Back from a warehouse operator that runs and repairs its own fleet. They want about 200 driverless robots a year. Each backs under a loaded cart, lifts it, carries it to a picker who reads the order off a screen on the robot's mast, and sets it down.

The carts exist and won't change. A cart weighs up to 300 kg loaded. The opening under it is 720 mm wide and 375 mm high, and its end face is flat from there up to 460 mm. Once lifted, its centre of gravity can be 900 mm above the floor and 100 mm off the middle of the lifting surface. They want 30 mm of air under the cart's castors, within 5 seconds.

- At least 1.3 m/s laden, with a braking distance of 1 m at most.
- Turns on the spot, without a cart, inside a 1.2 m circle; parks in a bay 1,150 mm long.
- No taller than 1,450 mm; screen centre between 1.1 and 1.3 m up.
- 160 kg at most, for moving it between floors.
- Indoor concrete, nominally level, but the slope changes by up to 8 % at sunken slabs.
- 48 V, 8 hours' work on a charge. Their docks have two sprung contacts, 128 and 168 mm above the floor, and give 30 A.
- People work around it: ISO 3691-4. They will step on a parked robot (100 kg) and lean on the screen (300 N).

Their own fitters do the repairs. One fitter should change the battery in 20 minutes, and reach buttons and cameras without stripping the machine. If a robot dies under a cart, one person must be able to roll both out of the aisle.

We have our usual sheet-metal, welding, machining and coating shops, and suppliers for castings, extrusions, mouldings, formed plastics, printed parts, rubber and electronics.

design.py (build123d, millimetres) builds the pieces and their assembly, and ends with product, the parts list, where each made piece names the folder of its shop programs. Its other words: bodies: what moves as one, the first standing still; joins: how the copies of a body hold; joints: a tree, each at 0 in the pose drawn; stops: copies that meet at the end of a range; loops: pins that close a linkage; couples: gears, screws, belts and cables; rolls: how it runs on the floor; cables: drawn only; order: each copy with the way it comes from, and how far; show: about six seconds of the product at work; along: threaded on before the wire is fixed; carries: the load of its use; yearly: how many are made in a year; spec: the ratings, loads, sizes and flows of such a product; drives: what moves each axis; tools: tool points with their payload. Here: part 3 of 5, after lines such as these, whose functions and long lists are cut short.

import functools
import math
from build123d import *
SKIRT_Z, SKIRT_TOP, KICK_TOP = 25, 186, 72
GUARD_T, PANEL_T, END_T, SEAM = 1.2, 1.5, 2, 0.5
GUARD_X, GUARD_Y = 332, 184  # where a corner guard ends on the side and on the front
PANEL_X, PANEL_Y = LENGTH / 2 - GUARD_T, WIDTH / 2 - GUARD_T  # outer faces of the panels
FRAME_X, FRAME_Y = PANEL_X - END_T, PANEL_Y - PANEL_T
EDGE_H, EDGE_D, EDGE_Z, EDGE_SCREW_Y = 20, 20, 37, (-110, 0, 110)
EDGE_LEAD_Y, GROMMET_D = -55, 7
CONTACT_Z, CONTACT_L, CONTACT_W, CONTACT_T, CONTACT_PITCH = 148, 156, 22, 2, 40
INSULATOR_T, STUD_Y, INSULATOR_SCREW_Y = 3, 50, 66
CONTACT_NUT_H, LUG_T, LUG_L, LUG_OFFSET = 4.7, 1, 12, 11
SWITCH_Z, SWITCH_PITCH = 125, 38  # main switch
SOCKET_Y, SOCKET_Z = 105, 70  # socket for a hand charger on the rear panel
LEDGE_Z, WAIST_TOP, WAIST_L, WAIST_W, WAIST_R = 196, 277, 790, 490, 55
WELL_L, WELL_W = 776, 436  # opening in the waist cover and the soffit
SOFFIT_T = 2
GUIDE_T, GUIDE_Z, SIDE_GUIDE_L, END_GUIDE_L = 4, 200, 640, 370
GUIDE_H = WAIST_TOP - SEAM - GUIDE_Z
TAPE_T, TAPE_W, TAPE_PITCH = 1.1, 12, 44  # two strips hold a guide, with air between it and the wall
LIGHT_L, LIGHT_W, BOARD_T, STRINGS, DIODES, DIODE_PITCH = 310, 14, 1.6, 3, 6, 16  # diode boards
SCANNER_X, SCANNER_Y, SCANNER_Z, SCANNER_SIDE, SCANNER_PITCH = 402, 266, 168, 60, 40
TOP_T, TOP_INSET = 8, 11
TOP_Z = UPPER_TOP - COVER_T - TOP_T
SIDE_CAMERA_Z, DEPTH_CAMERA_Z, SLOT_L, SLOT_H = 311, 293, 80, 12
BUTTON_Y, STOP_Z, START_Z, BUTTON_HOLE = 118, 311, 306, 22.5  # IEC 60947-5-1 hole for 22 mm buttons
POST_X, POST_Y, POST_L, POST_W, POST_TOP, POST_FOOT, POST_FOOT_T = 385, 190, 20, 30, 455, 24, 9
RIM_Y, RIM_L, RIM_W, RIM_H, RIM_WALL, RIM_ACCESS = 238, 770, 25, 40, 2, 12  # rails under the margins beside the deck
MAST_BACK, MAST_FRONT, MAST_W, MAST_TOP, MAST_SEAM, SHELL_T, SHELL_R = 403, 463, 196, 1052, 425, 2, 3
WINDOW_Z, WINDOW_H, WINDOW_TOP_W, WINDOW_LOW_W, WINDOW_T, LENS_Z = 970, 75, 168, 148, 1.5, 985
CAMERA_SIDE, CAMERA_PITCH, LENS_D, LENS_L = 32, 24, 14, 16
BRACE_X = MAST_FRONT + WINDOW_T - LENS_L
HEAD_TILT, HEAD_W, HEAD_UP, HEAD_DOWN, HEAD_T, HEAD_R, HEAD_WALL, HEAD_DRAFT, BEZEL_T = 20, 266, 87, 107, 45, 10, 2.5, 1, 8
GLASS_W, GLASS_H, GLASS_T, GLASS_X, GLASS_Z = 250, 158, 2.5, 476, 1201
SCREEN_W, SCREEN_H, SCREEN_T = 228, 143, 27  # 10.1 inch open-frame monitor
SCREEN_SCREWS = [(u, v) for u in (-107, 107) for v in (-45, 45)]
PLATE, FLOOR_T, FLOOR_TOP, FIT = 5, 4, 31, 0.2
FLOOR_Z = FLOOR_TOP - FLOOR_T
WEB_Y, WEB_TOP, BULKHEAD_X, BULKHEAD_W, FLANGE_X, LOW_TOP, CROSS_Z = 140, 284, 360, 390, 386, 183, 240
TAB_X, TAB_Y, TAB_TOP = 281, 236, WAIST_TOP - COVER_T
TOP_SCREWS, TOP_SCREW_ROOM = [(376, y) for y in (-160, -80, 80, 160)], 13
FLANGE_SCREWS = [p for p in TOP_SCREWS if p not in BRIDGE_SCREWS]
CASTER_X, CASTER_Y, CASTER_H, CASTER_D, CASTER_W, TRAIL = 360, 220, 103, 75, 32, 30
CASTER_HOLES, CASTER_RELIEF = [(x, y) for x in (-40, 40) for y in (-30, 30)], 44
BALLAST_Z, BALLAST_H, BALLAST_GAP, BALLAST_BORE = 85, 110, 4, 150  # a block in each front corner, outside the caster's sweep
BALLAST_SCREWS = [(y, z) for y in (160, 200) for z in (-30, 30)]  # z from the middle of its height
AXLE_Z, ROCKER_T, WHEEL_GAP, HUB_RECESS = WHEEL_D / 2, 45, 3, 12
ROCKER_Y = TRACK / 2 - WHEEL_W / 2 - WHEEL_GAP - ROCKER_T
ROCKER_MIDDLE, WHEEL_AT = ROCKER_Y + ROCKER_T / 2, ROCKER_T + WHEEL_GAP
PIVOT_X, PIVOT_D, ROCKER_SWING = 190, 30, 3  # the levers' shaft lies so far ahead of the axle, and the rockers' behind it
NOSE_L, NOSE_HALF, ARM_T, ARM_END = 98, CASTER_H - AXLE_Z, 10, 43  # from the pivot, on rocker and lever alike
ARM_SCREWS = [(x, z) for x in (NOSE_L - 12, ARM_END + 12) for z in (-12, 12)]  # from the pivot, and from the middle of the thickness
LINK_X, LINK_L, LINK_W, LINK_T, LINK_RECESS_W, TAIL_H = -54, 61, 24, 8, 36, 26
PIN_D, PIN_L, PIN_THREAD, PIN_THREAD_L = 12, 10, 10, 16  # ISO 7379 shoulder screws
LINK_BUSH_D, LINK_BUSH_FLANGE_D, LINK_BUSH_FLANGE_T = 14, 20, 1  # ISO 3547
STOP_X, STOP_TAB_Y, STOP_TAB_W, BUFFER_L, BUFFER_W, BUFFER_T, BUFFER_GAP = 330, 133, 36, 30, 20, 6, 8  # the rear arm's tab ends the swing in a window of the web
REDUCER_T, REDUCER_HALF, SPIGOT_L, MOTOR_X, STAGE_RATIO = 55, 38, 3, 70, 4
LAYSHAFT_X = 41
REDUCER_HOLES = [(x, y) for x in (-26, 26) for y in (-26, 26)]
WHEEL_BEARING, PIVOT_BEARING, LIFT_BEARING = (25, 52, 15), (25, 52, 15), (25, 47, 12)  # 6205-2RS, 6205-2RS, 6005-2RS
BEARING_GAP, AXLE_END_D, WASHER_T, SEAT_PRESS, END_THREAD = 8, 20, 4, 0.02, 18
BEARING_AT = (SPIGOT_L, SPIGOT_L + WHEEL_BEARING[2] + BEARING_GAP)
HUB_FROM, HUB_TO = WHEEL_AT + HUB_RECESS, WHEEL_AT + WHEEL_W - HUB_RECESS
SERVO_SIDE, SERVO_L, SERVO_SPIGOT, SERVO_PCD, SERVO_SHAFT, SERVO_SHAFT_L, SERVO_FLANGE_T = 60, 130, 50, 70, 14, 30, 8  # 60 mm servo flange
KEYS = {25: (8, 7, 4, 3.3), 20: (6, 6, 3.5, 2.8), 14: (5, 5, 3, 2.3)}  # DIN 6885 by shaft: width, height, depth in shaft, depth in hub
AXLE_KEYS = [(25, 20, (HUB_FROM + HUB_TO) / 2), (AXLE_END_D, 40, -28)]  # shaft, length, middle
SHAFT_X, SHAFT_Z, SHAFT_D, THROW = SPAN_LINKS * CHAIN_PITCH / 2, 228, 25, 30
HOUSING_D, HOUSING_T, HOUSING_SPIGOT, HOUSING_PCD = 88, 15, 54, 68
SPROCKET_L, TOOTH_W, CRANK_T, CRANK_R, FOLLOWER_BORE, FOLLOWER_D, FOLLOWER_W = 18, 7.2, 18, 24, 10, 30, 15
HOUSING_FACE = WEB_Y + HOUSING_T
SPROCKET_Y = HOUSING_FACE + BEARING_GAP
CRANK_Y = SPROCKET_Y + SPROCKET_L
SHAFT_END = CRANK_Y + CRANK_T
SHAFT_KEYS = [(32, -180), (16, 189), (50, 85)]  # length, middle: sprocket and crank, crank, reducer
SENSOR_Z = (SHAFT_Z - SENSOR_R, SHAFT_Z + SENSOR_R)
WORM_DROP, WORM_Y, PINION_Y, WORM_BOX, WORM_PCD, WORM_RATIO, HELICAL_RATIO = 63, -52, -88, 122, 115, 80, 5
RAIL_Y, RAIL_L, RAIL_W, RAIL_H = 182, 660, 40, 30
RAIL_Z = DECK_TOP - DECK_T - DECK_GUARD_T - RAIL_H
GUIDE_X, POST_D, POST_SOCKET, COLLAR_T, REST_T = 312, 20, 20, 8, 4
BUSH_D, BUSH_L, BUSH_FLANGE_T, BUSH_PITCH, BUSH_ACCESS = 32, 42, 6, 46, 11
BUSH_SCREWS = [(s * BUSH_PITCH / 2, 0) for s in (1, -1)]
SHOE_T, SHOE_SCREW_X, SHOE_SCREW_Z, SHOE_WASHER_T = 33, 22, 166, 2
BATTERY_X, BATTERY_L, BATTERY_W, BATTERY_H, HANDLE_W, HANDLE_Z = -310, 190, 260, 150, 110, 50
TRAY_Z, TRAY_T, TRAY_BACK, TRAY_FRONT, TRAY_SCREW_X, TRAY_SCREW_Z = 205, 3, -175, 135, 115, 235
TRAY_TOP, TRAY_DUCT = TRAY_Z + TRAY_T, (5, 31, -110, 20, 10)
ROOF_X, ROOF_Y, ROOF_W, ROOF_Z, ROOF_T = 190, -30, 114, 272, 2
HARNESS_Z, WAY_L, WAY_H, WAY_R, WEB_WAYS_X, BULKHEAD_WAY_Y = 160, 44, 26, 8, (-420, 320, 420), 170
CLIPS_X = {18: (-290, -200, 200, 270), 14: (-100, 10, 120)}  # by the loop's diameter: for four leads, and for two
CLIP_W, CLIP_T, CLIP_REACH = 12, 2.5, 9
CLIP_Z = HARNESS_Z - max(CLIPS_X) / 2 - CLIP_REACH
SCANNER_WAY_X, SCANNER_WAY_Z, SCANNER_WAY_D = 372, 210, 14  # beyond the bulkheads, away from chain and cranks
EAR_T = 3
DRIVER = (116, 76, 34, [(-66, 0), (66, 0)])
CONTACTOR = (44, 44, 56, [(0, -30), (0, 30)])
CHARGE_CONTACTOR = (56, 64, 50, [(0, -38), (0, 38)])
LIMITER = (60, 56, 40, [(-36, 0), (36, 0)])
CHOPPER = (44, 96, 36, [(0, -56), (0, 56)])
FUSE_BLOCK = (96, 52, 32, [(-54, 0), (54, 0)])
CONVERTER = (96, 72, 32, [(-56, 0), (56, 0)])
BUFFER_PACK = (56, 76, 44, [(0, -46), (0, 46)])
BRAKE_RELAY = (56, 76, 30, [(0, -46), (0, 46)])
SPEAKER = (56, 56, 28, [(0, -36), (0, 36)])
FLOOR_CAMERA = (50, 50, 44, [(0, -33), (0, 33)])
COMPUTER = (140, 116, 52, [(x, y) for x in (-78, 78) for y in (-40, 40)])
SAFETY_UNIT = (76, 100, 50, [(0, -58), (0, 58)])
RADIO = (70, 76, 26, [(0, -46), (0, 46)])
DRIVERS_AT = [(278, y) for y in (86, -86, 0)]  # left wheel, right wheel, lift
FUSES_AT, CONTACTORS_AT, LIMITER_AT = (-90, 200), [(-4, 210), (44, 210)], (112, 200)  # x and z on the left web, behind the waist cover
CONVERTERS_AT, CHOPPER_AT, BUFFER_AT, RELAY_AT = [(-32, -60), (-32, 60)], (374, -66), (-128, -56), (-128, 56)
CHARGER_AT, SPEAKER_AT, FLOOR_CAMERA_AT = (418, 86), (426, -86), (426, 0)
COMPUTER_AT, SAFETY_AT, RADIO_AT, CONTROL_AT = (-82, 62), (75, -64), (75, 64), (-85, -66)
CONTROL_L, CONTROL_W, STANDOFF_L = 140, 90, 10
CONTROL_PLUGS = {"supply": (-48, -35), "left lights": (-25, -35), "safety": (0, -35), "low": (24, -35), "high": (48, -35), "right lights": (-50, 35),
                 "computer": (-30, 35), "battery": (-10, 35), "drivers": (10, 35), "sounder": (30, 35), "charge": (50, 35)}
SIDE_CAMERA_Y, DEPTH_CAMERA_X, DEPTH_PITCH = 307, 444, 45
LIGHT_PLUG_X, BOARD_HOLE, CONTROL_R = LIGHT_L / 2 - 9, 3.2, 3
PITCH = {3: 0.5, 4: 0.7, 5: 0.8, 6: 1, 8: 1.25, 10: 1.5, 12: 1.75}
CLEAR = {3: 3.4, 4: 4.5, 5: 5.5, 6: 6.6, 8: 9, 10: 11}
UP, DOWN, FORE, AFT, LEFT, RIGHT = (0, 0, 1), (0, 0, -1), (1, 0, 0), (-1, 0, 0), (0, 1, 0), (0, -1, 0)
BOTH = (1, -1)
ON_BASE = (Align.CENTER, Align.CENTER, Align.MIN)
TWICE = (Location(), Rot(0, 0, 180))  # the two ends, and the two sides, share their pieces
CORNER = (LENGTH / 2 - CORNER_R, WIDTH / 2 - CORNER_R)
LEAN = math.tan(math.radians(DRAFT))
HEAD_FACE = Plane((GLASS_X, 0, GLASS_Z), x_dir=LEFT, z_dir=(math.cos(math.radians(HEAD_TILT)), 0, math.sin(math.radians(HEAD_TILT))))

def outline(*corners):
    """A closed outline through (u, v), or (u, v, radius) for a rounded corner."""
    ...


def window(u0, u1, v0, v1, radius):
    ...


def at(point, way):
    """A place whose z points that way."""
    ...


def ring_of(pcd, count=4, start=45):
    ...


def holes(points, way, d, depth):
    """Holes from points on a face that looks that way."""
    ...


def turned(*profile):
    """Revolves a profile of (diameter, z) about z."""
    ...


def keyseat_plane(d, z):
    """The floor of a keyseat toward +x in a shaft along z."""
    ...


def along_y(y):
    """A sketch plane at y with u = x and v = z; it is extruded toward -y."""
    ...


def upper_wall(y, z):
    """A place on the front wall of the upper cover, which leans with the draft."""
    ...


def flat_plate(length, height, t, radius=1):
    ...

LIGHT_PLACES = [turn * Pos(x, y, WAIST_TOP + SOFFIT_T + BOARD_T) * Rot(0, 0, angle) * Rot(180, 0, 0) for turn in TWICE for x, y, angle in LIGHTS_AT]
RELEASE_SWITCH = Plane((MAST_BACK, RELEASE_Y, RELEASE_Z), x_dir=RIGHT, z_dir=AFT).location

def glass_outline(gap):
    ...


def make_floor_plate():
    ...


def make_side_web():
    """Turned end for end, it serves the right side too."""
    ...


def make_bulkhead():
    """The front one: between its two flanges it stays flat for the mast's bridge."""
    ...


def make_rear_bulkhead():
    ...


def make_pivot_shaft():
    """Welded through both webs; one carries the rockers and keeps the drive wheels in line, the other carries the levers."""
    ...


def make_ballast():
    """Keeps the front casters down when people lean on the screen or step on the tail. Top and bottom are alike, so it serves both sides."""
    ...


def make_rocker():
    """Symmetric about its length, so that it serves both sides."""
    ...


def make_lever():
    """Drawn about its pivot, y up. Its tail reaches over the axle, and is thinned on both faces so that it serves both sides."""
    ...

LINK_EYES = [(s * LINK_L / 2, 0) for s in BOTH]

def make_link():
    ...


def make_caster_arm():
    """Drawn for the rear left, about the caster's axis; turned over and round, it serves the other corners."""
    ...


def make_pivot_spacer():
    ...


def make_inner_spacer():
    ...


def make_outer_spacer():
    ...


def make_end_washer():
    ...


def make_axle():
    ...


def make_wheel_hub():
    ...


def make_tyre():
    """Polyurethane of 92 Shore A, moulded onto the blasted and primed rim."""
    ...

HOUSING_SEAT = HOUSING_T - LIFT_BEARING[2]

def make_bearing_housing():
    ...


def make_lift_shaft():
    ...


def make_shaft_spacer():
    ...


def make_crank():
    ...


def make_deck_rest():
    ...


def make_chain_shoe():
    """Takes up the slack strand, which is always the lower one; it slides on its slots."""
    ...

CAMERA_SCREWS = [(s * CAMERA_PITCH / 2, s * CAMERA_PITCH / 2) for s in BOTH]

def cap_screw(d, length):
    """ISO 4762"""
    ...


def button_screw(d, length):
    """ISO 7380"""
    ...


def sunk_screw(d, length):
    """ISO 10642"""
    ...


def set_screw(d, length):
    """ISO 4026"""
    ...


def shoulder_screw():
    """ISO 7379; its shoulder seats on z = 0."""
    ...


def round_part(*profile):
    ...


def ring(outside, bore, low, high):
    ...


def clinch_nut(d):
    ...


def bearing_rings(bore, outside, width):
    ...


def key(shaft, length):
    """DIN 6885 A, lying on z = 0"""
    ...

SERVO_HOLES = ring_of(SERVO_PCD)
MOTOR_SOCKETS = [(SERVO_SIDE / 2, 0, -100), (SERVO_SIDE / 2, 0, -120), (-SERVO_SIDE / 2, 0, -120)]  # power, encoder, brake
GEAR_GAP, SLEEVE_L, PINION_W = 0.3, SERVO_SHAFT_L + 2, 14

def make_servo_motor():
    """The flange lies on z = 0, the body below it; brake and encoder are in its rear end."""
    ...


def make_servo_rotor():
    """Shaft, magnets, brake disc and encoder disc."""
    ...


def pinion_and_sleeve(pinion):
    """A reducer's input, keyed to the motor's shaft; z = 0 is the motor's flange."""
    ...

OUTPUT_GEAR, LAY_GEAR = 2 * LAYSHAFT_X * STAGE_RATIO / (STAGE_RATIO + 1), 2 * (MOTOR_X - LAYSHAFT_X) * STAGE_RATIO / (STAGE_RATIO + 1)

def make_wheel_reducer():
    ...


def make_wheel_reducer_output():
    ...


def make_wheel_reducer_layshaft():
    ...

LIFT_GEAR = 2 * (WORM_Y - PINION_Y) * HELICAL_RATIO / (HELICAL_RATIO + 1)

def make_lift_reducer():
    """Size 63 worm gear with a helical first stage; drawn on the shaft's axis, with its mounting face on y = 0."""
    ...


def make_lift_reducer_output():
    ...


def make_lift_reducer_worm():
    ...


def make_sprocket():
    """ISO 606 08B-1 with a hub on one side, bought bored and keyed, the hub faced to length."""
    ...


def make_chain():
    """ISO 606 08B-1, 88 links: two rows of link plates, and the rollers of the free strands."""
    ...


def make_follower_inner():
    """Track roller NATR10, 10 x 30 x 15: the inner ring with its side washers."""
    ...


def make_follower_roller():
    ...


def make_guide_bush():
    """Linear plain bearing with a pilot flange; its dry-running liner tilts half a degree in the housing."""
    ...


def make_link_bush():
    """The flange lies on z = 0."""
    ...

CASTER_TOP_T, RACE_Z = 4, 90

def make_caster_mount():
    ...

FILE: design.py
def make_caster_fork():
    axle, half = (-TRAIL, CASTER_D / 2), CASTER_W / 2 + 0.1
    with BuildPart() as fork:
        turned((16.06, RACE_Z - 5.95), (60, RACE_Z - 5.95), (60, RACE_Z - 0.05), (16.06, RACE_Z - 0.05))
        leg = outline((-22, RACE_Z - 1), (-TRAIL - 14, axle[1] - 13, 9), (-TRAIL + 8, axle[1] - 13, 9), (22, RACE_Z - 12, 8), (22, RACE_Z - 1))
        for y in (half + 3, -half):
            extrude(along_y(y) * leg, 3)
        with Locations(at((axle[0], 0, axle[1]), LEFT)):
            Cylinder(6, 2 * half + 9)
    return fork.part


def make_caster_wheel():
    r, w = CASTER_D / 2, CASTER_W / 2
    with BuildPart() as wheel:
        revolve(Plane.XZ * outline((6.03, -w), (12, -w), (14, 4 - w), (r - 11, 4 - w), (r - 9, -w), (r, -w, 4), (r, w, 4), (r - 9, w), (r - 11, w - 4), (14, w - 4), (12, w), (6.03, w)), Axis.Z)
    return wheel.part


SOCKET_H = 6


def boxed_unit(size, sockets, fins=None, round_body=False, opening=0):
    """A case on a flange with screw ears, and keyed sockets on its top."""
    length, width, height, screws = size
    reach = [max(side / 2, *(abs(p[k]) + 6 for p in screws)) for k, side in enumerate((length, width))]
    with BuildPart() as case:
        extrude(window(-reach[0], reach[0], -reach[1], reach[1], 5), EAR_T)
        with BuildSketch():
            Circle(length / 2) if round_body else RectangleRounded(length, width, 3)
        extrude(amount=height)
        if fins:
            with Locations((*fins[:2], height)), GridLocations(0, 8, 1, fins[3]):
                Box(fins[2], 2, SOCKET_H, align=ON_BASE)
        with Locations(*[(*p, height) for p in sockets]):
            Box(11, 10, SOCKET_H, align=ON_BASE)
        holes([(*p, EAR_T) for p in screws], UP, CLEAR[4], EAR_T)
        if opening:
            holes([(0, 0, 0)], DOWN, opening, 6)
    return case.part


def grid(xs, ys):
    return [(x, y) for x in xs for y in ys]


DRIVER_SOCKETS = grid((-48,), (-14, 14)) + grid((28,), (-20, 20)) + grid((48,), (-27, -9, 9, 27)) + [(28, 0)]
CONTACTOR_SOCKETS = [(0, -12), (0, 12), (-14, 0)]
CHARGER_SOCKETS = grid((-18, -2), (20,)) + grid((14,), (-20, 20)) + grid((-14,), (-20, -2))
TWO_SOCKETS, CHOPPER_SOCKETS = grid((0,), (-18, 18)), grid((0,), (-40, -26))
LIMITER_SOCKETS = grid((-18,), (12, -12)) + grid((2, 20), (-12,))
FUSE_SOCKETS = grid((-36, -18), (-14,)) + grid((0, 14), (14,)) + grid((36,), (-14, 14))
CONVERTER_SOCKETS = grid((-38,), (-20, 0, 20))
RELAY_SOCKETS = grid((-16, 16), (-24, 0, 24))
COMPUTER_SOCKETS = grid((-60, 60), (-48, -32, -16, 0, 16, 32, 48))
SAFETY_SOCKETS = grid((-28, 0, 28), (-40, -24, -8, 8, 24, 40))
RADIO_SOCKETS = grid((-24, 24), (0,))
BATTERY_PLUGS = [(-BATTERY_L / 2, 98, HARNESS_Z - FLOOR_TOP), (-BATTERY_L / 2, -95, 105)]  # output and both charging ports; the management board's CAN
BATTERY_BLOCK = (44, 36, 20)


def make_battery():
    with BuildPart() as pack:
        Box(BATTERY_L, BATTERY_W, BATTERY_H, align=ON_BASE)
        fillet(pack.edges(), 4)
        end, half = -BATTERY_L / 2, HANDLE_W / 2  # a bow handle, to draw it out by
        extrude(Plane.XY.offset(HANDLE_Z) * (window(end - 36, end + 20, -half, half, 14) - window(end - 27, end + 30, 9 - half, half - 9, 6)), 8, both=True)
        with Locations(BATTERY_PLUGS[0]):
            Box(*BATTERY_BLOCK)
        with Locations(BATTERY_PLUGS[1]):
            Box(16, 14, 14)
    return pack.part


SCANNER_BASE_H, SCANNER_COLLAR, SCANNER_H = 46, 9, 102


def make_scanner():
    half, cap = SCANNER_SIDE / 2, SCANNER_H - 6
    with BuildPart() as scanner:
        extrude(window(2 - half, half - 2, 2 - half, half - 2, 14), SCANNER_BASE_H)
        extrude(Plane.XY.offset(SCANNER_BASE_H) * window(-half - 1, half + 1, -half - 1, half + 1, 8), -SCANNER_COLLAR)
        turned((0, -8), (16, -8), (16, SCANNER_BASE_H), (56, SCANNER_BASE_H), (52, cap), (0, cap))
        for s in BOTH:  # two pillars behind its 270 degree window carry the cap
            extrude(Plane.XY.offset(SCANNER_BASE_H) * window(-half, 8 - half, s * (half - 8), s * half, 3), cap - SCANNER_BASE_H, dir=UP)
        extrude(Plane.XY.offset(cap) * outline((-half, -half, 3), (half, -half, 28), (half, half, 28), (-half, half, 3)), SCANNER_H - cap)
        holes([(s * SCANNER_PITCH / 2, s * SCANNER_PITCH / 2, 0) for s in BOTH], DOWN, 4, 8)
    return scanner.part


def make_camera():
    with BuildPart() as camera:
        extrude(window(-CAMERA_SIDE / 2, CAMERA_SIDE / 2, -CAMERA_SIDE / 2, CAMERA_SIDE / 2, 3), -18)
        turned((0, 0), (LENS_D, 0), (LENS_D, LENS_L), (LENS_D - 3, LENS_L), (LENS_D - 5, LENS_L - 1), (0, LENS_L - 1))
        with Locations((0, 0, -18)):
            Box(12, 8, 8)
        holes([(*p, 0) for p in CAMERA_SCREWS], UP, 3, 8)
    return camera.part


def make_depth_camera():
    with BuildPart() as camera:
        with BuildSketch():
            SlotOverall(90, 25)
        extrude(amount=25)
        with Locations((38, 0, 0)):
            Box(9, 8, 8)
        holes([(x, 0, 25) for x in (-30, -12, 18, 32)], UP, 8, 1)
        holes([(s * DEPTH_PITCH / 2, 0, 0) for s in BOTH], DOWN, 3, 6)
    return camera.part


def make_touchscreen():
    with BuildPart() as screen:
        extrude(glass_outline(0), -GLASS_T)
        extrude(window(-SCREEN_W / 2, SCREEN_W / 2, -SCREEN_H / 2, SCREEN_H / 2, 2), -SCREEN_T)
        with Locations((0, -50, -SCREEN_T)):
            Box(30, 12, 12)
        holes([(*p, -SCREEN_T) for p in SCREEN_SCREWS], DOWN, 4, 10)
    return screen.part


BUTTON_DEPTH = 34


def make_stop_button():
    with BuildPart() as button:
        revolve(Plane.XZ * outline((0, -BUTTON_DEPTH), (10, -BUTTON_DEPTH), (10, -14), (11, -14), (11, 0), (14.5, 0), (14.5, 5), (10, 5), (10, 9), (17, 9), (17, 19, 6), (0, 20)), Axis.Z)
    return button.part


def make_push_button():
    return round_part((0, -BUTTON_DEPTH), (20, -BUTTON_DEPTH), (20, -14), (22, -14), (22, 0), (25, 0), (25, 1), (22, 2), (17, 2), (17, 1.5), (16, 1.5), (16, 2.5), (0, 2.5))


def make_charge_socket():
    with BuildPart() as socket:
        turned((0, -BUTTON_DEPTH), (20, -BUTTON_DEPTH), (20, -14), (22, -14), (22, 0), (29, 0), (29, 4), (26, 6), (0, 6))
        holes([(s * 4.5, 0, 6) for s in BOTH], UP, 5, 14)
        holes([(0, s * 6, 6) for s in BOTH], UP, 2.5, 14)  # pilot contacts
    return socket.part


def make_main_switch():
    """The panel's inner face is z = 0."""
    with BuildPart() as switch:
        extrude(window(-24, 24, -24, 24, 4), -30)
        Cylinder(17, 6, align=ON_BASE)
        with Locations((0, 0, 6)):
            Box(9, 32, 11, align=ON_BASE)
        holes([(s * SWITCH_PITCH / 2, t * SWITCH_PITCH / 2, 0) for s in BOTH for t in BOTH], UP, 4, 9)
    return switch.part


def make_safety_edge():
    with BuildPart() as edge:
        extrude(Plane.YZ * outline((-EDGE_H / 2, 0), (EDGE_H / 2, 0), (EDGE_H / 2, EDGE_D, 8), (-EDGE_H / 2, EDGE_D, 8)), GUARD_Y - 1, both=True)
        holes([(y, 0, 0) for y in EDGE_SCREW_Y], DOWN, 4, 9)
        holes([(EDGE_LEAD_Y, 0, 0)], DOWN, GROMMET_D + 6, 2)  # where its lead leaves the rail
    return edge.part


def grommet(hole, bore, t):
    """Pushed, with its tapered lip ahead, into a hole in a wall that lies below z = 0."""
    lip = hole + 3
    return round_part((bore, -t - 1.5), (hole - 1, -t - 1.5), (lip, -t), (hole, -t), (hole, 0), (lip, 0), (lip, 1.5), (bore, 1.5))


def tray_duct(grow):
    x0, x1, y0, y1, radius = TRAY_DUCT
    return window(x0 - grow, x1 + grow, y0 - grow, y1 + grow, radius + grow)


def edge_trim(way, t):
    """Lines a cable way in a wall that stands on z = 0."""
    with BuildPart() as trim:
        extrude(Plane.XY.offset(-1) * (way(2.5) - way(-1)), t + 2)
        extrude(way(3) - way(0), t, mode=Mode.SUBTRACT)
    return trim.part


def cable_clip(d):
    """DIN 3016 with a rubber lining, drawn about its screw; the loop lies toward -y."""
    with BuildPart() as clip:
        with BuildSketch(Plane.YZ):
            with Locations((CLIP_W / 2, 0)):
                Rectangle(CLIP_W / 2 + CLIP_REACH + d / 2, CLIP_T, align=(Align.MAX, Align.MIN))
            with Locations((-CLIP_REACH - d / 2, CLIP_T + d / 2)):
                Circle(d / 2 + CLIP_T - 0.1)
                Circle(d / 2 - 0.01, mode=Mode.SUBTRACT)
        extrude(amount=CLIP_W / 2, both=True)
        holes([(0, 0, CLIP_T)], UP, CLEAR[4], CLIP_T)
    return clip.part


def make_cable_lug():
    with BuildPart() as lug:
        extrude(window(-5, LUG_OFFSET + 4, -5, 5, 4), LUG_T)
        with Locations((LUG_OFFSET, 0)):
            Cylinder(3.5, LUG_L, align=ON_BASE)
        holes([(0, 0, LUG_T)], UP, 5.3, LUG_T)
    return lug.part


def tapped(points, way, d, depth, pitch=None):
    """The tapped holes of a bought unit, from points on a face that looks that way."""
    return [{"male": False, "d": d, "pitch": pitch or PITCH[d], "from": list(p), "to": list(Vector(p) - Vector(way) * depth)} for p in points]


def threaded(d, pitch, low, high, male=True):
    return [{"male": male, "d": d, "pitch": pitch, "from": [0, 0, low], "to": [0, 0, high]}]


# ======== Places. Pairs mostly run left, right or front, rear; fours run front left, front right, then the rear two.

def facing(point, way, across):
    return Plane(point, x_dir=across, z_dir=way).location


def side_way(s):
    return (0, s, 0)


def on_web(x, z):
    """A place on the outside of the left web, y down."""
    return facing((x, WEB_Y, z), LEFT, FORE)


def on_each(places, points, z=0, flipped=False):
    """Places for fasteners at points of a piece, on each of its copies."""
    return [place * Pos(*p, z) * Rot(180 * flipped, 0, 0) for place in places for p in points]


FOURS = [(sx, sy) for sx in BOTH for sy in BOTH]
HERE = [Location()]
MODULES = [Pos(0, s * ROCKER_Y, AXLE_Z) * Rot(-90 * s, 0, 0) for s in BOTH]
PIVOTS = [m * Pos(s * PIVOT_X, 0) for s in BOTH for m in MODULES]
LEVERS = [facing((PIVOT_X, s * ROCKER_MIDDLE + ROCKER_T / 2, AXLE_Z), RIGHT, FORE) for s in BOTH]
LINK_PLAY = (PIN_L - LINK_T - LINK_BUSH_FLANGE_T) / 2
LINKS = [facing((LINK_X, s * (ROCKER_Y + LINK_PLAY), AXLE_Z + LINK_L / 2), side_way(s), DOWN) for s in BOTH]
WHEEL_MOTORS = [m * Pos(MOTOR_X, 0, -REDUCER_T) for m in MODULES]
CASTERS = [Pos(sx * CASTER_X, sy * CASTER_Y) for sx, sy in FOURS]
ARMS = [Pos(sx * CASTER_X, sy * CASTER_Y, CASTER_H + ARM_T * (sx == sy)) * Rot(0, 0, 180 * (sx > 0)) * Rot(180 * (sx == sy), 0, 0) for sx, sy in FOURS]
BUFFERS = [Pos(-STOP_X, s * (STOP_TAB_Y + BUFFER_W / 2), CASTER_H) for s in BOTH]
BALLASTS = [Pos(0, 0, BALLAST_Z) * Rot(180 * (s < 0), 0, 0) for s in BOTH]
SHAFTS = [facing((s * SHAFT_X, 0, SHAFT_Z), LEFT, UP) for s in BOTH]
SHAFT_ENDS = [facing((sx * SHAFT_X, 0, SHAFT_Z), side_way(sy), UP) for sx, sy in FOURS]
FOLLOWERS = [end * Pos(-THROW, 0, SHAFT_END) for end in SHAFT_ENDS]
YOKES = [facing((sx * SHAFT_X, sy * (RAIL_Y + RAIL_W / 2), SHAFT_Z - THROW), side_way(sy), (-sy, 0, 0)) for sx, sy in FOURS]
GUIDES = [Pos(s * GUIDE_X, -RAIL_Y) for s in BOTH]
WORM_GEAR = Pos(SHAFT_X, WEB_Y - PLATE, SHAFT_Z)
WORM = WORM_GEAR * at((0, WORM_Y, -WORM_DROP), FORE)
LIFT_MOTOR = WORM_GEAR * facing((-WORM_BOX, PINION_Y, -WORM_DROP), FORE, RIGHT)
SHOE = facing((0, -WEB_Y, SHOE_SCREW_Z), RIGHT, FORE)
SENSOR_L, SENSOR_GAP = 60, 2
SENSORS = [at((SHAFT_X, SENSOR_GAP - CRANK_Y, z), LEFT) for z in SENSOR_Z]
SCANNER_BASES = [turn * Pos(SCANNER_X, SCANNER_Y, SCANNER_Z) for turn in TWICE]
GUARDS = [turn * Pos(CORNER[0], s * CORNER[1], (SKIRT_Z + SKIRT_TOP) / 2) * Rot(180 * (s < 0), 0, 0) for turn in TWICE for s in BOTH]
EDGES = [turn * facing((PANEL_X, 0, EDGE_Z), FORE, LEFT) for turn in TWICE]
CONTACTS = facing((PANEL_X, 0, CONTACT_Z), FORE, LEFT)
STRIPS = [CONTACTS * Pos(0, s * CONTACT_PITCH / 2, INSULATOR_T) for s in BOTH]
STUDS = [(s * STUD_Y, 0) for s in BOTH]
BEHIND_CONTACTS = -END_T - INSULATOR_T
LUGS = on_each(STRIPS, STUDS[:1], BEHIND_CONTACTS - INSULATOR_T - CONTACT_NUT_H, True)
MAIN_SWITCH = facing((-FRAME_X, 0, SWITCH_Z), AFT, RIGHT)
CHARGE_SOCKET = facing((-PANEL_X, -SOCKET_Y, SOCKET_Z), AFT, RIGHT)

FUSES, LIMITER_PLACE = on_web(*FUSES_AT), on_web(*LIMITER_AT)
CONTACTORS = [on_web(*p) * turn for p, turn in zip(CONTACTORS_AT, TWICE)]
LINED_WAYS = [on_web(x, HARNESS_Z) * Pos(0, 0, -PLATE) for x in WEB_WAYS_X] + [facing((s * (BULKHEAD_X - PLATE), BULKHEAD_WAY_Y, HARNESS_Z), (s, 0, 0), LEFT) for s in BOTH]
GUIDE_MIDDLE = GUIDE_Z + GUIDE_H / 2
GUIDE_OUT = (WAIST_TOP - GUIDE_MIDDLE) * LEAN + TAPE_T
SIDE_GUIDES = [turn * facing((0, WAIST_W / 2 + GUIDE_OUT, GUIDE_MIDDLE), (0, 1, LEAN), AFT) for turn in TWICE]
END_GUIDES = [turn * facing((WAIST_L / 2 + GUIDE_OUT, 0, GUIDE_MIDDLE), (1, 0, LEAN), LEFT) for turn in TWICE]
TAPES = [(0, s * TAPE_PITCH / 2) for s in BOTH]
SIDE_CAMERAS = [turn * facing((0, SIDE_CAMERA_Y, SIDE_CAMERA_Z), LEFT, AFT) for turn in TWICE]
DEPTH_CAMERAS = [turn * facing((DEPTH_CAMERA_X, 0, DEPTH_CAMERA_Z), FORE, LEFT) for turn in TWICE]
STOP_BUTTONS = [turn * upper_wall(BUTTON_Y, STOP_Z) for turn in TWICE]
PUSH_BUTTONS = [turn * upper_wall(-BUTTON_Y, START_Z) for turn in TWICE]
POSTS = [Pos(POST_X, s * POST_Y, TOP_Z + TOP_T) for s in BOTH]
BRACES = [facing((BRACE_X, 0, z), FORE, LEFT) for z in (LENS_Z, 680)]
HEAD = HEAD_FACE.location
ANTENNA = facing((MAST_BACK + HEAD_WALL, 0, 1180), FORE, LEFT)
RIMS = [Pos(0, s * RIM_Y, TOP_Z - RIM_H / 2) for s in BOTH]


# ======== Cables
# 48 V, 30 A (80 A peak) in 10 mm2, from the battery through the main switch to the fuse block behind the left panel, which also holds the negative bar.
#   Through a 40 A fuse, contactors 1 and 2 in series and the inrush limiter (22 ohms, bypassed once the bus is up) to the three servo drivers,
#   11 A each (33 A peak), linked in 4 mm2, and the brake chopper. Each driver feeds its motor, and by a second cable reads its encoder.
# Both chargers feed the battery's own fused charging ports, ahead of the main switch: with that off, nothing else is live.
#   Dock, 30 A in 6 mm2: from the strips through both poles of the charge contactor, whose 24 V coil the control board drives. A dock at rest offers only
#   a pilot of 12 V, 10 mA. The board reads it on the strips through an optocoupler and closes the contactor; the dock senses the battery, and starts.
#   The board opens the contactor before the robot leaves, and whenever the battery reports no charging current: the strips part dead.
#   Hand charger, 20 A in 4 mm2, for a robot that is flat or switched off: through the socket on the rear panel. Its plug bridges two pilot contacts,
#   which make first and break last; while they are bridged, the safety controller holds the drivers in STO and the brakes shut.
# 24 V, 6 A, from its converter to the buffer battery and to the control board. There a 3 A fuse feeds the safety controller (1.2 A), the sounder, the
#   charge contactor's coil and both lift sensors; each chain of three light boards (0.25 A) has a resettable 0.5 A fuse of its own, ahead of that one.
#   CAN joins the board to computer, battery and drivers; the computer and the last driver terminate the bus.
# The safety controller feeds and reads both scanners, stop buttons, push buttons and safety edges. One cable to each driver carries its 24 V for
#   logic, two STO channels, the stop request and, back, the encoder's sine and cosine: speed and direction are watched, and choose the scanners' fields.
#   A scanner or an edge has the drivers brake on a watched ramp; STO and the brakes follow at rest, or at once if the ramp is missed.
#   A stop button or a fault then also drops contactors 1 and 2. Their mirror contacts, the brake relay's and the charge contactor's are read before each start.
# Brakes, 24 V, 0.3 A each, from the buffer battery through the brake relay, past the drivers. The release switch on the back of the head frees both wheel
#   brakes only while a finger holds it in, so that a dead robot can be walked clear with its cart. It lies in series with contactor 1's mirror contact
#   and the third contact of each stop button, on cores of their cables: it does nothing while the drives have power, and either stop button overrules it.
#   Its break contact is read before each start.
# 12 V, 10 A, from its converter to the computer, which feeds radio and touchscreen, and by USB all six cameras.
# A red or blue cable is one core; the others hold both leads and their signals. None runs beside the chain, outside the right web.
# The 48 V leads lie in clips. The others are tied to frame, tray, cable guard or soffit every 150 mm and beside their plugs; the ties aren't drawn

RED, BLUE, POWER, MOTOR, SIGNAL, DATA = (f"{colour} rubber" for colour in ("red", "blue", "black", "orange", "grey", "green"))


def cable(d, finish, *points, first_on="frame"):
    """A cable along straight legs, with each corner rounded; up to the end of its first bend it moves with first_on."""
    points = [Vector(p) for p in points]
    ways = [(b - a).normalized() for a, b in zip(points, points[1:])]
    through = [(points[0], ways[0])]
    for corner, before, after in zip(points[1:], ways, ways[1:]):
        reach = 3.3 * d * math.tan(math.radians(before.get_angle(after)) / 2)
        through += [(corner - before * reach, before), (corner + after * reach, after)]
    through.append((points[-1], ways[-1]))
    return {"d": d, "finish": finish,
            "through": [[first_on if k < 3 else "frame", [round(v, 1) for v in p], [round(v, 3) for v in way]] for k, (p, way) in enumerate(through)]}


def plugs(unit, sockets, place):
    return [tuple((place * Pos(*p, unit[2] + SOCKET_H)).position) for p in sockets]


def on_floor(unit, sockets, place, base=FLOOR_TOP):
    return plugs(unit, sockets, Pos(*place, base))


def rise(plug, z):
    """Up from a socket to that height."""
    return plug, (*plug[:2], z)


def drop(plug, z):
    return rise(plug, z)[::-1]


def hop(d, finish, a, b, z, *between):
    """From one upright socket to another, at that height."""
    return cable(d, finish, *rise(a, z), *[(*p, z)[:3] for p in between], *drop(b, z))


def out_to(plug, y):
    """Out from a socket on the web."""
    return plug, (plug[0], y, plug[2])


def in_from(plug, y):
    return out_to(plug, y)[::-1]


def bridge(finish, a, b, y, *between):
    """A 48 V lead from one socket on the web to another."""
    return cable(7, finish, *out_to(a, y), *[(x, y, z) for x, z in between], *in_from(b, y))


# In the clips the heavy pair lies over the dock's pair; each has an inner and an outer lane
HEAVY_Y, HEAVY_Z, DOCK_Y, DOCK_Z = (WEB_Y + 7.9, WEB_Y + 15.1), HARNESS_Z + 3.6, (WEB_Y + 7, WEB_Y + 13.2), HARNESS_Z - 3.3


def past_bulkhead(end, x, y, z):
    """From a corner at x through a bulkhead's lined way, and in to the lane y; end is 1 at the front and -1 at the rear."""
    bend = BULKHEAD_X - 10 - (y - WEB_Y) / 4
    return (end * x, y + 14, z), (end * bend, y + 14, z), (end * (bend - 40), y, z)


ROOF_WAY, SOFFIT_WAY = ROOF_Z - 4, WAIST_TOP + SOFFIT_T + 7


def under_roof(y, z):
    """Forward from a height z, down under a cable guard, and through the bulkhead."""
    return (ROOF_X - 45, y, z), (ROOF_X - 14, y, ROOF_WAY), (BULKHEAD_X + 9, y, ROOF_WAY)


def to_soffit(y, z):
    """The same, and up onto the soffit."""
    return *under_roof(y, z), (WELL_L / 2 - 3, y, SOFFIT_WAY)


def turned_round(*points):
    return [(-x, -y, z) for x, y, z in points]


def wiring():
    left, right, lift = (on_floor(DRIVER, DRIVER_SOCKETS, p) for p in DRIVERS_AT)  # motor 0, encoder 1, CAN 2 3, supply out 4 5, in 6 7, safety 8
    first, second = (plugs(CONTACTOR, CONTACTOR_SOCKETS, place) for place in CONTACTORS)  # poles 0 1, coil and mirror contact 2
    limiter = plugs(LIMITER, LIMITER_SOCKETS, LIMITER_PLACE)  # in 0 1, out 2 3
    fuse = plugs(FUSE_BLOCK, FUSE_SOCKETS, FUSES)  # in 0 1, converters 2 3, drives 4 5
    charger = on_floor(CHARGE_CONTACTOR, CHARGER_SOCKETS, CHARGER_AT)  # out 0 1, in 2 3, mirror contact 4, coil and sense tap 5
    chopper, buffer, relay = on_floor(CHOPPER, CHOPPER_SOCKETS, CHOPPER_AT), on_floor(BUFFER_PACK, TWO_SOCKETS, BUFFER_AT), on_floor(BRAKE_RELAY, RELAY_SOCKETS, RELAY_AT)
    v24, v12 = (on_floor(CONVERTER, CONVERTER_SOCKETS, p) for p in CONVERTERS_AT)
    computer, safety, radio = (on_floor(*unit, TRAY_TOP) for unit in ((COMPUTER, COMPUTER_SOCKETS, COMPUTER_AT), (SAFETY_UNIT, SAFETY_SOCKETS, SAFETY_AT), (RADIO, RADIO_SOCKETS, RADIO_AT)))
    board = {name: (CONTROL_AT[0] + x, CONTROL_AT[1] + y, TRAY_Z + STANDOFF_L + BOARD_T) for name, (x, y) in CONTROL_PLUGS.items()}
    sounder, floor_camera = on_floor(SPEAKER, [(0, 0)], SPEAKER_AT)[0], on_floor(FLOOR_CAMERA, [(0, 0)], FLOOR_CAMERA_AT)[0]
    lights = [[tuple((place * Pos(s * LIGHT_PLUG_X, 0)).position) for s in (-1, 1)] for place in LIGHT_PLACES]  # in, out
    stop, push, release = (tuple((place * Pos(0, 0, -BUTTON_DEPTH)).position) for place in (STOP_BUTTONS[0], PUSH_BUTTONS[0], RELEASE_SWITCH))
    *poles, pilot = (tuple((CHARGE_SOCKET * Pos(x, y, -BUTTON_DEPTH)).position) for x, y in ((-4, 3), (-4, -3), (5, 0)))
    lugs = [tuple((lug * Pos(LUG_OFFSET, 0, LUG_L)).position) for lug in LUGS]
    low, high = (tuple((place * Pos(0, 0, SENSOR_L)).position) for place in SENSORS)
    motors = [[tuple((place * Pos(x + math.copysign(8, x), y, z)).position) for x, y, z in MOTOR_SOCKETS] for place in (*WHEEL_MOTORS, LIFT_MOTOR)]
    scanner, depth, edge = (SCANNER_X, SCANNER_Y, SCANNER_Z - 8), (DEPTH_CAMERA_X - 4, 38, DEPTH_CAMERA_Z), (PANEL_X + 2, EDGE_LEAD_Y, EDGE_Z)
    duct, riser, screen = 18, 376, HEAD_FACE.from_local_coords((0, -50, -SCREEN_T - 6))
    block_side, block_under = BATTERY_PLUGS[0][1] + BATTERY_BLOCK[1] / 2, HARNESS_Z - BATTERY_BLOCK[2] / 2
    # What both ends have, as it runs at the front; a loop behind each button and side camera lets its plug come down to the hatch
    to_stop = *to_soffit(20, 310), (405, 20, SOFFIT_WAY), (405, 120, SOFFIT_WAY), (414, 160, SOFFIT_WAY), (414, 160, 318), (414, *stop[1:]), stop
    to_push = *to_soffit(-64, 290), (416, -64, SOFFIT_WAY), (416, -160, SOFFIT_WAY), (416, -160, 318), (416, *push[1:]), push
    to_depth = *to_soffit(12, 298), (411, 12, SOFFIT_WAY), (421, *depth[1:]), depth
    to_lights = *to_soffit(-80, 296), (394, -92, SOFFIT_WAY), (394, -120, 294), *drop(lights[0][0], 294)
    to_side = (*to_soffit(-72, 304), (403, -80, SOFFIT_WAY), (403, -235, SOFFIT_WAY), (140, -235, SOFFIT_WAY), (60, -268, SOFFIT_WAY), (-50, -268, SOFFIT_WAY), (-50, -268, 314),
               (0, -268, SIDE_CAMERA_Z), (0, 22 - SIDE_CAMERA_Y, SIDE_CAMERA_Z))
    to_scanner = (*under_roof(-30, 298)[:2], (SCANNER_WAY_X, -30, ROOF_WAY), (SCANNER_WAY_X, -30, SCANNER_WAY_Z), (SCANNER_WAY_X, 212, SCANNER_WAY_Z),
                  (SCANNER_WAY_X + 4, 212, 140), *drop(scanner, 140))
    return [
        # 48 V
        cable(7, RED, (-420, 104, block_under), (-420, 104, 114), (-452, 70, 114), (-452, 24, 114)),
        cable(7, RED, (-452, 24, 140), (-452, 76, 140), (-433, 116, HEAVY_Z), *past_bulkhead(-1, 433, HEAVY_Y[1], HEAVY_Z),
              (-172, HEAVY_Y[1], HEAVY_Z), (fuse[0][0], 202, HEAVY_Z), *in_from(fuse[0], 202)),
        cable(7, BLUE, (-412, block_side, HEAVY_Z), *past_bulkhead(-1, 412, HEAVY_Y[0], HEAVY_Z), (-160, HEAVY_Y[0], HEAVY_Z), (fuse[1][0], 202, HEAVY_Z), *in_from(fuse[1], 202)),
        bridge(RED, fuse[4], first[1], 226), bridge(RED, first[0], second[1], 226), bridge(RED, second[0], limiter[1], 226), bridge(BLUE, fuse[5], limiter[0], 210, (-10, 178), (50, 178)),
        cable(7, BLUE, *out_to(limiter[2], 210), (limiter[2][0], 210, HEAVY_Z), (156, HEAVY_Y[0], HEAVY_Z), (322, HEAVY_Y[0], HEAVY_Z), (322, left[6][1], HEAVY_Z), *drop(left[6], 100)),
        cable(7, RED, *out_to(limiter[3], 210), (limiter[3][0], 210, HEAVY_Z), (170, HEAVY_Y[1], HEAVY_Z), (332, HEAVY_Y[1], HEAVY_Z), (332, 105, HEAVY_Z), *drop(left[7], 100)),
        *[hop(4.5, finish, a[out], b[into], z) for a, b in ((left, lift), (lift, right)) for finish, out, into, z in ((RED, 4, 7, 88), (BLUE, 5, 6, 100))],
        hop(4.5, RED, right[4], chopper[0], 92), hop(4.5, BLUE, right[5], chopper[1], 92),
        cable(5, POWER, *out_to(fuse[2], 204), (fuse[2][0], 168, 108), (fuse[2][0], 0, 108), *drop(v24[2], 108)),
        cable(5, POWER, *out_to(fuse[3], 204), (fuse[3][0], 168, 104), *drop(v12[2], 104)),
        # charging
        cable(6, RED, lugs[0], (430, *lugs[0][1:]), *drop(charger[3], lugs[0][2])), cable(6, BLUE, lugs[1], *drop(charger[2], lugs[1][2])),
        *[cable(6, finish, *rise(plug, DOCK_Z), *past_bulkhead(1, x, y, DOCK_Z), *past_bulkhead(-1, x, y, DOCK_Z)[::-1], (-x, block_side, DOCK_Z))
          for finish, plug, x, y in zip((BLUE, RED), charger, (412, 422), DOCK_Y)],
        *[cable(4.5, finish, pole, (-419, *pole[1:]), (-419, -60, z), (-419, y, z), (-419, y, block_under))
          for finish, pole, y, z in zip((RED, BLUE), poles, (85, 91), (107, 101))],
        cable(4, SIGNAL, *rise(board["charge"], 236), (duct, -33, 236), (duct, -33, 197), (330, -33, 197), *drop(charger[5], 190)),
        cable(3, SIGNAL, *rise(safety[6], 324), (-100, 20, 324), *turned_round(*under_roof(-20, 324)[:2], (382, -20, ROOF_WAY), (382, -20, 189), (452, 90, 189)),
              (-428, -122, 120), (-428, *pilot[1:]), pilot),
        # motors, with a loop for the rockers; on the left the encoder's lead crosses under the motor's
        *[cable(d, finish, a, (x, a[1], AXLE_Z), (x + 22, b[1], z), *drop(b, z), first_on=f"{side} rocker")
          for side, motor, driver, data_z in (("left", motors[0], left, 103), ("right", motors[1], right, 110))
          for d, finish, x, z, a, b in ((7, MOTOR, 132, 110, motor[0], driver[0]), (4, DATA, 148, data_z, motor[1], driver[1]))],
        cable(7, MOTOR, motors[2][0], (0, -15, 165), *drop(lift[0], 165)),
        cable(4, DATA, motors[2][1], (-20, -28, 165), (150, -28, 165), (180, -28, 120), *drop(lift[1], 120)),
        # brakes
        cable(3, POWER, motors[0][2], (14, 22, AXLE_Z), (-14, 22, 94), (-95, 22, 94), *drop(relay[4], 94), first_on="left rocker"),
        cable(3, POWER, motors[1][2], (14, -22, AXLE_Z), (-14, 4, 86), (-95, 4, 86), *drop(relay[3], 86), first_on="right rocker"),
        cable(3, POWER, motors[2][2], (-20, 104, 165), *drop(relay[5], 165)),
        hop(4, POWER, v24[0], buffer[0], 100), hop(4, POWER, buffer[1], relay[0], 100),
        cable(4, SIGNAL, *rise(relay[1], 184), (duct, -22, 184), (duct, -22, 275), (40, -3, 275), *to_soffit(-3, 275), (428, -3, SOFFIT_WAY), (428, -3, 360), (426, -13, 900),
              (426, -13, 1075), (456, -40, 1090), (456, *release[1:]), release),
        # 24 V and 12 V up through the tray
        cable(5, POWER, *rise(v24[1], 120), (duct, -65, 120), (duct, -65, 262), (-110, -80, 262), *drop(board["supply"], 262)),
        cable(6, POWER, *rise(v12[0], 114), (22, 2, 114), (22, 2, 320), *drop(computer[6], 320)),
        # control board
        hop(4, SIGNAL, board["safety"], safety[0], 282, (-60, -114), (20, -114)), hop(4, SIGNAL, board["computer"], computer[0], 280),
        cable(4, SIGNAL, *rise(board["battery"], 256), (duct, -10, 256), (duct, -10, 195), (-100, -95, 195), (-330, -95, 195), (-380, -95, 188), (-430, -95, 188), (-430, -95, 136), (-413, -95, 136)),
        cable(4, SIGNAL, *rise(board["drivers"], 248), (duct, -43, 248), (duct, -43, 190), (200, -50, 190), *drop(right[3], 150)),
        hop(4, SIGNAL, right[2], lift[2], 96, (289, -63)), hop(4, SIGNAL, lift[3], left[2], 90),
        cable(4, SIGNAL, *rise(board["sounder"], 240), (duct, -54, 240), (duct, -54, 197), (330, -66, 197), *drop(sounder, 150)),
        cable(4, SIGNAL, low, (SHAFT_X, -98, low[2]), (duct, -98, low[2]), (duct, -98, 248), *drop(board["low"], 248)),
        cable(4, SIGNAL, high, (SHAFT_X, -98, high[2]), (150, -98, high[2]), (150, -98, 186), (duct, -86, 186), (duct, -86, 238), *drop(board["high"], 238)),
        cable(3, POWER, *rise(board["left lights"], 296), (-80, -80, 296), *to_lights),
        cable(3, POWER, *rise(board["right lights"], 304), (-118, 56, 304), *turned_round(*to_lights)),
        *[hop(3, POWER, lights[k][1], lights[k + 1][0], lights[k][1][2] + 10, (s * 398, s * 248)) for k, s in ((0, 1), (3, -1))],
        *[hop(3, POWER, lights[k][1], lights[k + 1][0], lights[k][1][2] + 10) for k in (1, 4)],  # the last board's way out stays free
        # safety controller
        *[cable(5, SIGNAL, *rise(safety[k], z), (x, y, z), (x, y, 180), *way, *drop(driver[8], 114))
          for k, z, x, y, driver, way in ((12, 284, 146, -112, right, [(240, -112, 150)]), (16, 284, 144, -40, lift, [(250, -36, 150)]), (17, 284, 142, -14, left, [(275, 22, 114)]))],
        *[cable(4, SIGNAL, *rise(safety[k], z), (x, 20, z), (x, 120, z), (contactor[2][0], 176, 268), (contactor[2][0], 216, 268), *in_from(contactor[2], 216))
          for k, z, x, contactor in ((10, 316, 30, first), (11, 280, 84, second))],
        cable(4, SIGNAL, *rise(safety[7], 279), (duct, -76, 279), (duct, -76, 140), (-60, -20, 140), *drop(relay[2], 140)),
        cable(3, SIGNAL, *rise(safety[8], 303), (110, -48, 303), *under_roof(-48, 303)[:2], (riser + 6, -48, ROOF_WAY), (riser + 6, -48, 200), *drop(charger[4], 176)),
        hop(5, DATA, safety[5], computer[8], 286, (24, 17)),
        cable(4, SIGNAL, *rise(safety[9], 310), *to_stop), cable(4, SIGNAL, *rise(safety[14], 290), *to_push),
        cable(5, DATA, *rise(safety[15], 298), *to_scanner),
        cable(3, SIGNAL, *rise(safety[13], 316), *under_roof(-40, 316)[:2], (riser, -40, ROOF_WAY), (riser, -40, 188), (400, -72, 184), (460, -72, 184), (460, EDGE_LEAD_Y, 90), (460, EDGE_LEAD_Y, EDGE_Z), edge),
        cable(4, SIGNAL, *rise(safety[2], 310), *turned_round(*to_stop)), cable(4, SIGNAL, *rise(safety[4], 290), (-30, 4, 290), (-100, 64, 290), *turned_round(*to_push)),
        cable(5, DATA, *rise(safety[1], 303), (-60, -10, 303), (-116, 22, 298), *turned_round(*to_scanner)),
        cable(3, SIGNAL, *rise(safety[3], 316), *turned_round(*under_roof(-40, 316)[:2], (riser, -40, ROOF_WAY), (riser, -40, 189), (464, -72, 189), (463, EDGE_LEAD_Y, 90), (459, EDGE_LEAD_Y, EDGE_Z), edge)),
        # computer
        hop(5, DATA, computer[11], radio[0], 286),
        cable(6, POWER, *rise(computer[7], 304), (16, -12, 304), *to_soffit(-20, 304), (420, -20, SOFFIT_WAY), (420, -20, 1075), screen - HEAD_FACE.z_dir * 40, screen),
        cable(4, SIGNAL, *rise(computer[9], 296), (100, -10, 296), *to_soffit(-10, 296), (415, -8, SOFFIT_WAY), (412, 0, LENS_Z), (BRACE_X - 22, 0, LENS_Z)),
        cable(3, POWER, *rise(radio[1], 290), (118, 4, 290), *to_soffit(4, 290), (424, 4, SOFFIT_WAY), (424, 20, 360), (420, 20, 1100), (409, 20, 1140), (409, 20, 1168)),
        cable(4, SIGNAL, *rise(computer[12], 298), (120, 12, 298), *to_depth), cable(4, SIGNAL, *rise(computer[1], 298), *turned_round(*to_depth)),
        cable(4, SIGNAL, *rise(computer[13], 330), (100, -60, 330), (130, -72, 324), *to_side), cable(4, SIGNAL, *rise(computer[2], 304), *turned_round(*to_side)),
        cable(4, SIGNAL, *rise(computer[10], 322), (100, -56, 322), *under_roof(-56, 322)[:2], (riser, -56, ROOF_WAY), (riser, -56, 170), *drop(floor_camera, 130)),
    ]


CABLES = wiring()

if __name__ == "__main__":
    wheel_inner, wheel_outer = bearing_rings(*WHEEL_BEARING)
    pivot_inner, pivot_outer = bearing_rings(*PIVOT_BEARING)
    lift_inner, lift_outer = bearing_rings(*LIFT_BEARING)
    wheel_seats = [m * Pos(0, 0, z) for m in MODULES for z in BEARING_AT]
    pivot_seats = [p * Pos(0, 0, z) for p in PIVOTS for z in (0, ROCKER_T - PIVOT_BEARING[2])]
    lift_seats = [end * Pos(0, 0, WEB_Y + HOUSING_SEAT) for end in SHAFT_ENDS]
    axle_ends = [end for m in MODULES for end in (m * at((0, 0, -REDUCER_T), DOWN), m * Pos(0, 0, HUB_TO))]
    pivot_ends = [p * Pos(0, 0, ROCKER_T) for p in PIVOTS]
    buffer_pad = flat_plate(BUFFER_L, BUFFER_W, BUFFER_T, 2)
    servos = [*WHEEL_MOTORS, LIFT_MOTOR]
    cameras = [*SIDE_CAMERAS, BRACES[0]]
    shoe_screws = grid((-SHOE_SCREW_X, SHOE_SCREW_X), (0,))
    sensor = round_part((0, 0), (12, 0), (12, SENSOR_L - 10), (9, SENSOR_L - 10), (9, SENSOR_L), (0, SENSOR_L))
    control = [Pos(*CONTROL_AT, TRAY_Z)]
    large_clips, small_clips = ([on_web(x, CLIP_Z) for x in row] for row in CLIPS_X.values())
    tray_ears = [(sx * TRAY_SCREW_X, sy, TRAY_SCREW_Z) for sy in BOTH for sx in BOTH]

    def copies_at(places, piece):
        return [place * piece for place in places]

    assembly = Compound(children=[
        Pos(0, 0, FLOOR_Z) * make_floor_plate(),  # Floor plate-1
        *copies_at(TWICE, make_side_web()),  # Side web
        *copies_at([at((s * PIVOT_X, 0, AXLE_Z), LEFT) for s in BOTH], make_pivot_shaft()),  # Pivot shaft
        Location() * make_bulkhead(),  # Bulkhead-1
        TWICE[1] * make_rear_bulkhead(),  # Rear bulkhead-1
        *copies_at(on_each(HERE, FLANGE_SCREWS, TOP_Z - PLATE, True) + on_each(TWICE[1:], TOP_SCREWS, TOP_Z - PLATE, True), clinch_nut(6)),  # Top nut
        *copies_at(CASTERS, make_caster_mount()),  # Caster mount
        *copies_at(CASTERS, make_caster_fork()),  # Caster fork
        *copies_at([c * at((-TRAIL, 0, CASTER_D / 2), LEFT) for c in CASTERS], make_caster_wheel()),  # Caster wheel
        *copies_at(on_each(CASTERS, CASTER_HOLES, CASTER_H - CASTER_TOP_T, True), button_screw(8, 12)),  # Caster screw
        *copies_at(BALLASTS, make_ballast()),  # Ballast
        *copies_at([at((FRAME_X, s * y, BALLAST_Z + z), FORE) for s in BOTH for y, z in BALLAST_SCREWS], sunk_screw(5, 20)),  # Ballast screw

        *copies_at(MODULES, make_rocker()),  # Rocker
        *copies_at(wheel_seats, wheel_inner),  # Wheel bearing inner
        *copies_at(wheel_seats, wheel_outer),  # Wheel bearing outer
        *copies_at([m * Pos(0, 0, BEARING_AT[1] - BEARING_GAP) for m in MODULES], make_inner_spacer()),  # Inner spacer
        *copies_at([m * Pos(0, 0, BEARING_AT[1] - BEARING_GAP) for m in MODULES], make_outer_spacer()),  # Outer spacer
        *copies_at(MODULES, make_axle()),  # Axle
        *copies_at([m * keyseat_plane(*AXLE_KEYS[0][::2]).location for m in MODULES], key(*AXLE_KEYS[0][:2])),  # Hub key
        *copies_at([m * keyseat_plane(*AXLE_KEYS[1][::2]).location for m in MODULES], key(*AXLE_KEYS[1][:2])),  # Axle key
        *copies_at([m * Pos(0, 0, WHEEL_AT) for m in MODULES], make_wheel_hub()),  # Wheel hub
        *copies_at([m * Pos(0, 0, WHEEL_AT) for m in MODULES], make_tyre()),  # Tyre
        *copies_at(axle_ends, make_end_washer()),  # End washer
        *copies_at([end * Pos(0, 0, WASHER_T) for end in axle_ends], cap_screw(8, 20)),  # Axle screw
        *copies_at(MODULES, make_wheel_reducer()),  # Wheel reducer
        *copies_at(MODULES, make_wheel_reducer_output()),  # Wheel reducer output
        *copies_at([m * Pos(LAYSHAFT_X, 0) for m in MODULES], make_wheel_reducer_layshaft()),  # Wheel reducer layshaft
        *copies_at(WHEEL_MOTORS, pinion_and_sleeve(LAY_GEAR / STAGE_RATIO - GEAR_GAP)),  # Wheel reducer input
        *copies_at(on_each(MODULES, REDUCER_HOLES, ROCKER_T), cap_screw(6, 55)),  # Reducer screw
        *copies_at(servos, make_servo_motor()),  # Servo motor
        *copies_at(servos, make_servo_rotor()),  # Servo rotor
        *copies_at(on_each(servos, SERVO_HOLES, -SERVO_FLANGE_T, True), cap_screw(5, 16)),  # Motor screw
        *copies_at(LEVERS, make_lever()),  # Lever
        *copies_at(LINKS, make_link()),  # Link
        *copies_at(on_each(LINKS, LINK_EYES, LINK_T), make_link_bush()),  # Link bush
        *copies_at(on_each(LINKS, LINK_EYES, PIN_L - LINK_PLAY, True), shoulder_screw()),  # Link screw
        *copies_at(pivot_seats, pivot_inner),  # Pivot bearing inner
        *copies_at(pivot_seats, pivot_outer),  # Pivot bearing outer
        *copies_at([p * Pos(0, 0, PIVOT_BEARING[2]) for p in PIVOTS], make_pivot_spacer()),  # Pivot spacer
        *copies_at(pivot_ends, make_end_washer()),  # End washer
        *copies_at([end * Pos(0, 0, WASHER_T) for end in pivot_ends], cap_screw(8, 20)),  # Pivot screw
        *copies_at(ARMS, make_caster_arm()),  # Caster arm
        *copies_at([at((sx * (PIVOT_X + x), sy * (ROCKER_MIDDLE + z), AXLE_Z - NOSE_HALF), DOWN) for sx, sy in FOURS for x, z in ARM_SCREWS], cap_screw(8, 55)),  # Arm screw
        *copies_at([b * Pos(0, 0, -BUFFER_T) for b in BUFFERS], buffer_pad),  # Droop buffer
        *copies_at([b * Pos(0, 0, ARM_T) for b in BUFFERS], buffer_pad),  # Bump buffer

        WORM_GEAR * make_lift_reducer(),  # Lift reducer-1
        SHAFTS[0] * Pos(0, 0, WEB_Y - PLATE) * make_lift_reducer_output(),  # Lift reducer output-1
        WORM * make_lift_reducer_worm(),  # Lift reducer worm-1
        LIFT_MOTOR * pinion_and_sleeve(LIFT_GEAR / HELICAL_RATIO - GEAR_GAP),  # Lift reducer input-1
        *copies_at(on_each(SHAFTS[:1], ring_of(WORM_PCD), WEB_Y), cap_screw(8, 16)),  # Lift reducer screw
        *copies_at(SHAFTS, make_lift_shaft()),  # Lift shaft
        *copies_at([s * keyseat_plane(SHAFT_D, SHAFT_KEYS[0][1]).location for s in SHAFTS], key(SHAFT_D, SHAFT_KEYS[0][0])),  # Sprocket key
        *copies_at([s * keyseat_plane(SHAFT_D, SHAFT_KEYS[1][1]).location for s in SHAFTS], key(SHAFT_D, SHAFT_KEYS[1][0])),  # Crank key
        SHAFTS[0] * keyseat_plane(SHAFT_D, SHAFT_KEYS[2][1]).location * key(SHAFT_D, SHAFT_KEYS[2][0]),  # Reducer key-1
        *copies_at([end * Pos(0, 0, WEB_Y) for end in SHAFT_ENDS], make_bearing_housing()),  # Bearing housing
        *copies_at(lift_seats, lift_inner),  # Lift bearing inner
        *copies_at(lift_seats, lift_outer),  # Lift bearing outer
        *copies_at(on_each(SHAFT_ENDS, ring_of(HOUSING_PCD, start=0), HOUSING_FACE), sunk_screw(5, 20)),  # Housing screw
        *copies_at([end * Pos(0, 0, HOUSING_FACE) for end in SHAFT_ENDS[::2]], make_shaft_spacer()),  # Shaft spacer
        *copies_at([end * Pos(0, 0, HOUSING_FACE) for end in SHAFT_ENDS[1::2]], make_inner_spacer()),  # Inner spacer
        *copies_at([end * Pos(0, 0, SPROCKET_Y) for end in SHAFT_ENDS[1::2]], make_sprocket()),  # Sprocket
        facing((0, -SPROCKET_Y - TOOTH_W / 2, SHAFT_Z), RIGHT, FORE) * make_chain(),  # Chain-1

        SHOE * make_chain_shoe(),  # Chain shoe-1
        *copies_at(on_each([SHOE], shoe_screws, SHOE_T), ring(15, 5.3, 0, SHOE_WASHER_T)),  # Shoe washer
        *copies_at(on_each([SHOE], shoe_screws, SHOE_T + SHOE_WASHER_T), button_screw(5, 40)),  # Shoe screw
        *copies_at([end * Pos(0, 0, CRANK_Y) for end in SHAFT_ENDS], make_crank()),  # Crank
        *copies_at([end * at((SHAFT_D / 2 + KEYS[SHAFT_D][1] - KEYS[SHAFT_D][2] + 8, 0, CRANK_Y + CRANK_T / 2), FORE) for end in SHAFT_ENDS], set_screw(6, 8)),  # Crank screw
        *copies_at(FOLLOWERS, make_follower_inner()),  # Follower inner
        *copies_at(FOLLOWERS, make_follower_roller()),  # Follower roller
        *copies_at([f * Pos(0, 0, FOLLOWER_W) for f in FOLLOWERS], button_screw(FOLLOWER_BORE, 30)),  # Follower screw
        *copies_at([g * Pos(0, 0, TAB_TOP) for g in GUIDES], make_guide_bush()),  # Guide bush
        *copies_at(on_each(GUIDES, BUSH_SCREWS, TAB_TOP + BUSH_FLANGE_T), button_screw(5, 12)),  # Bush screw
        *copies_at([g * Pos(0, 0, RAIL_Z - REST_T) for g in GUIDES], make_deck_rest()),  # Deck rest
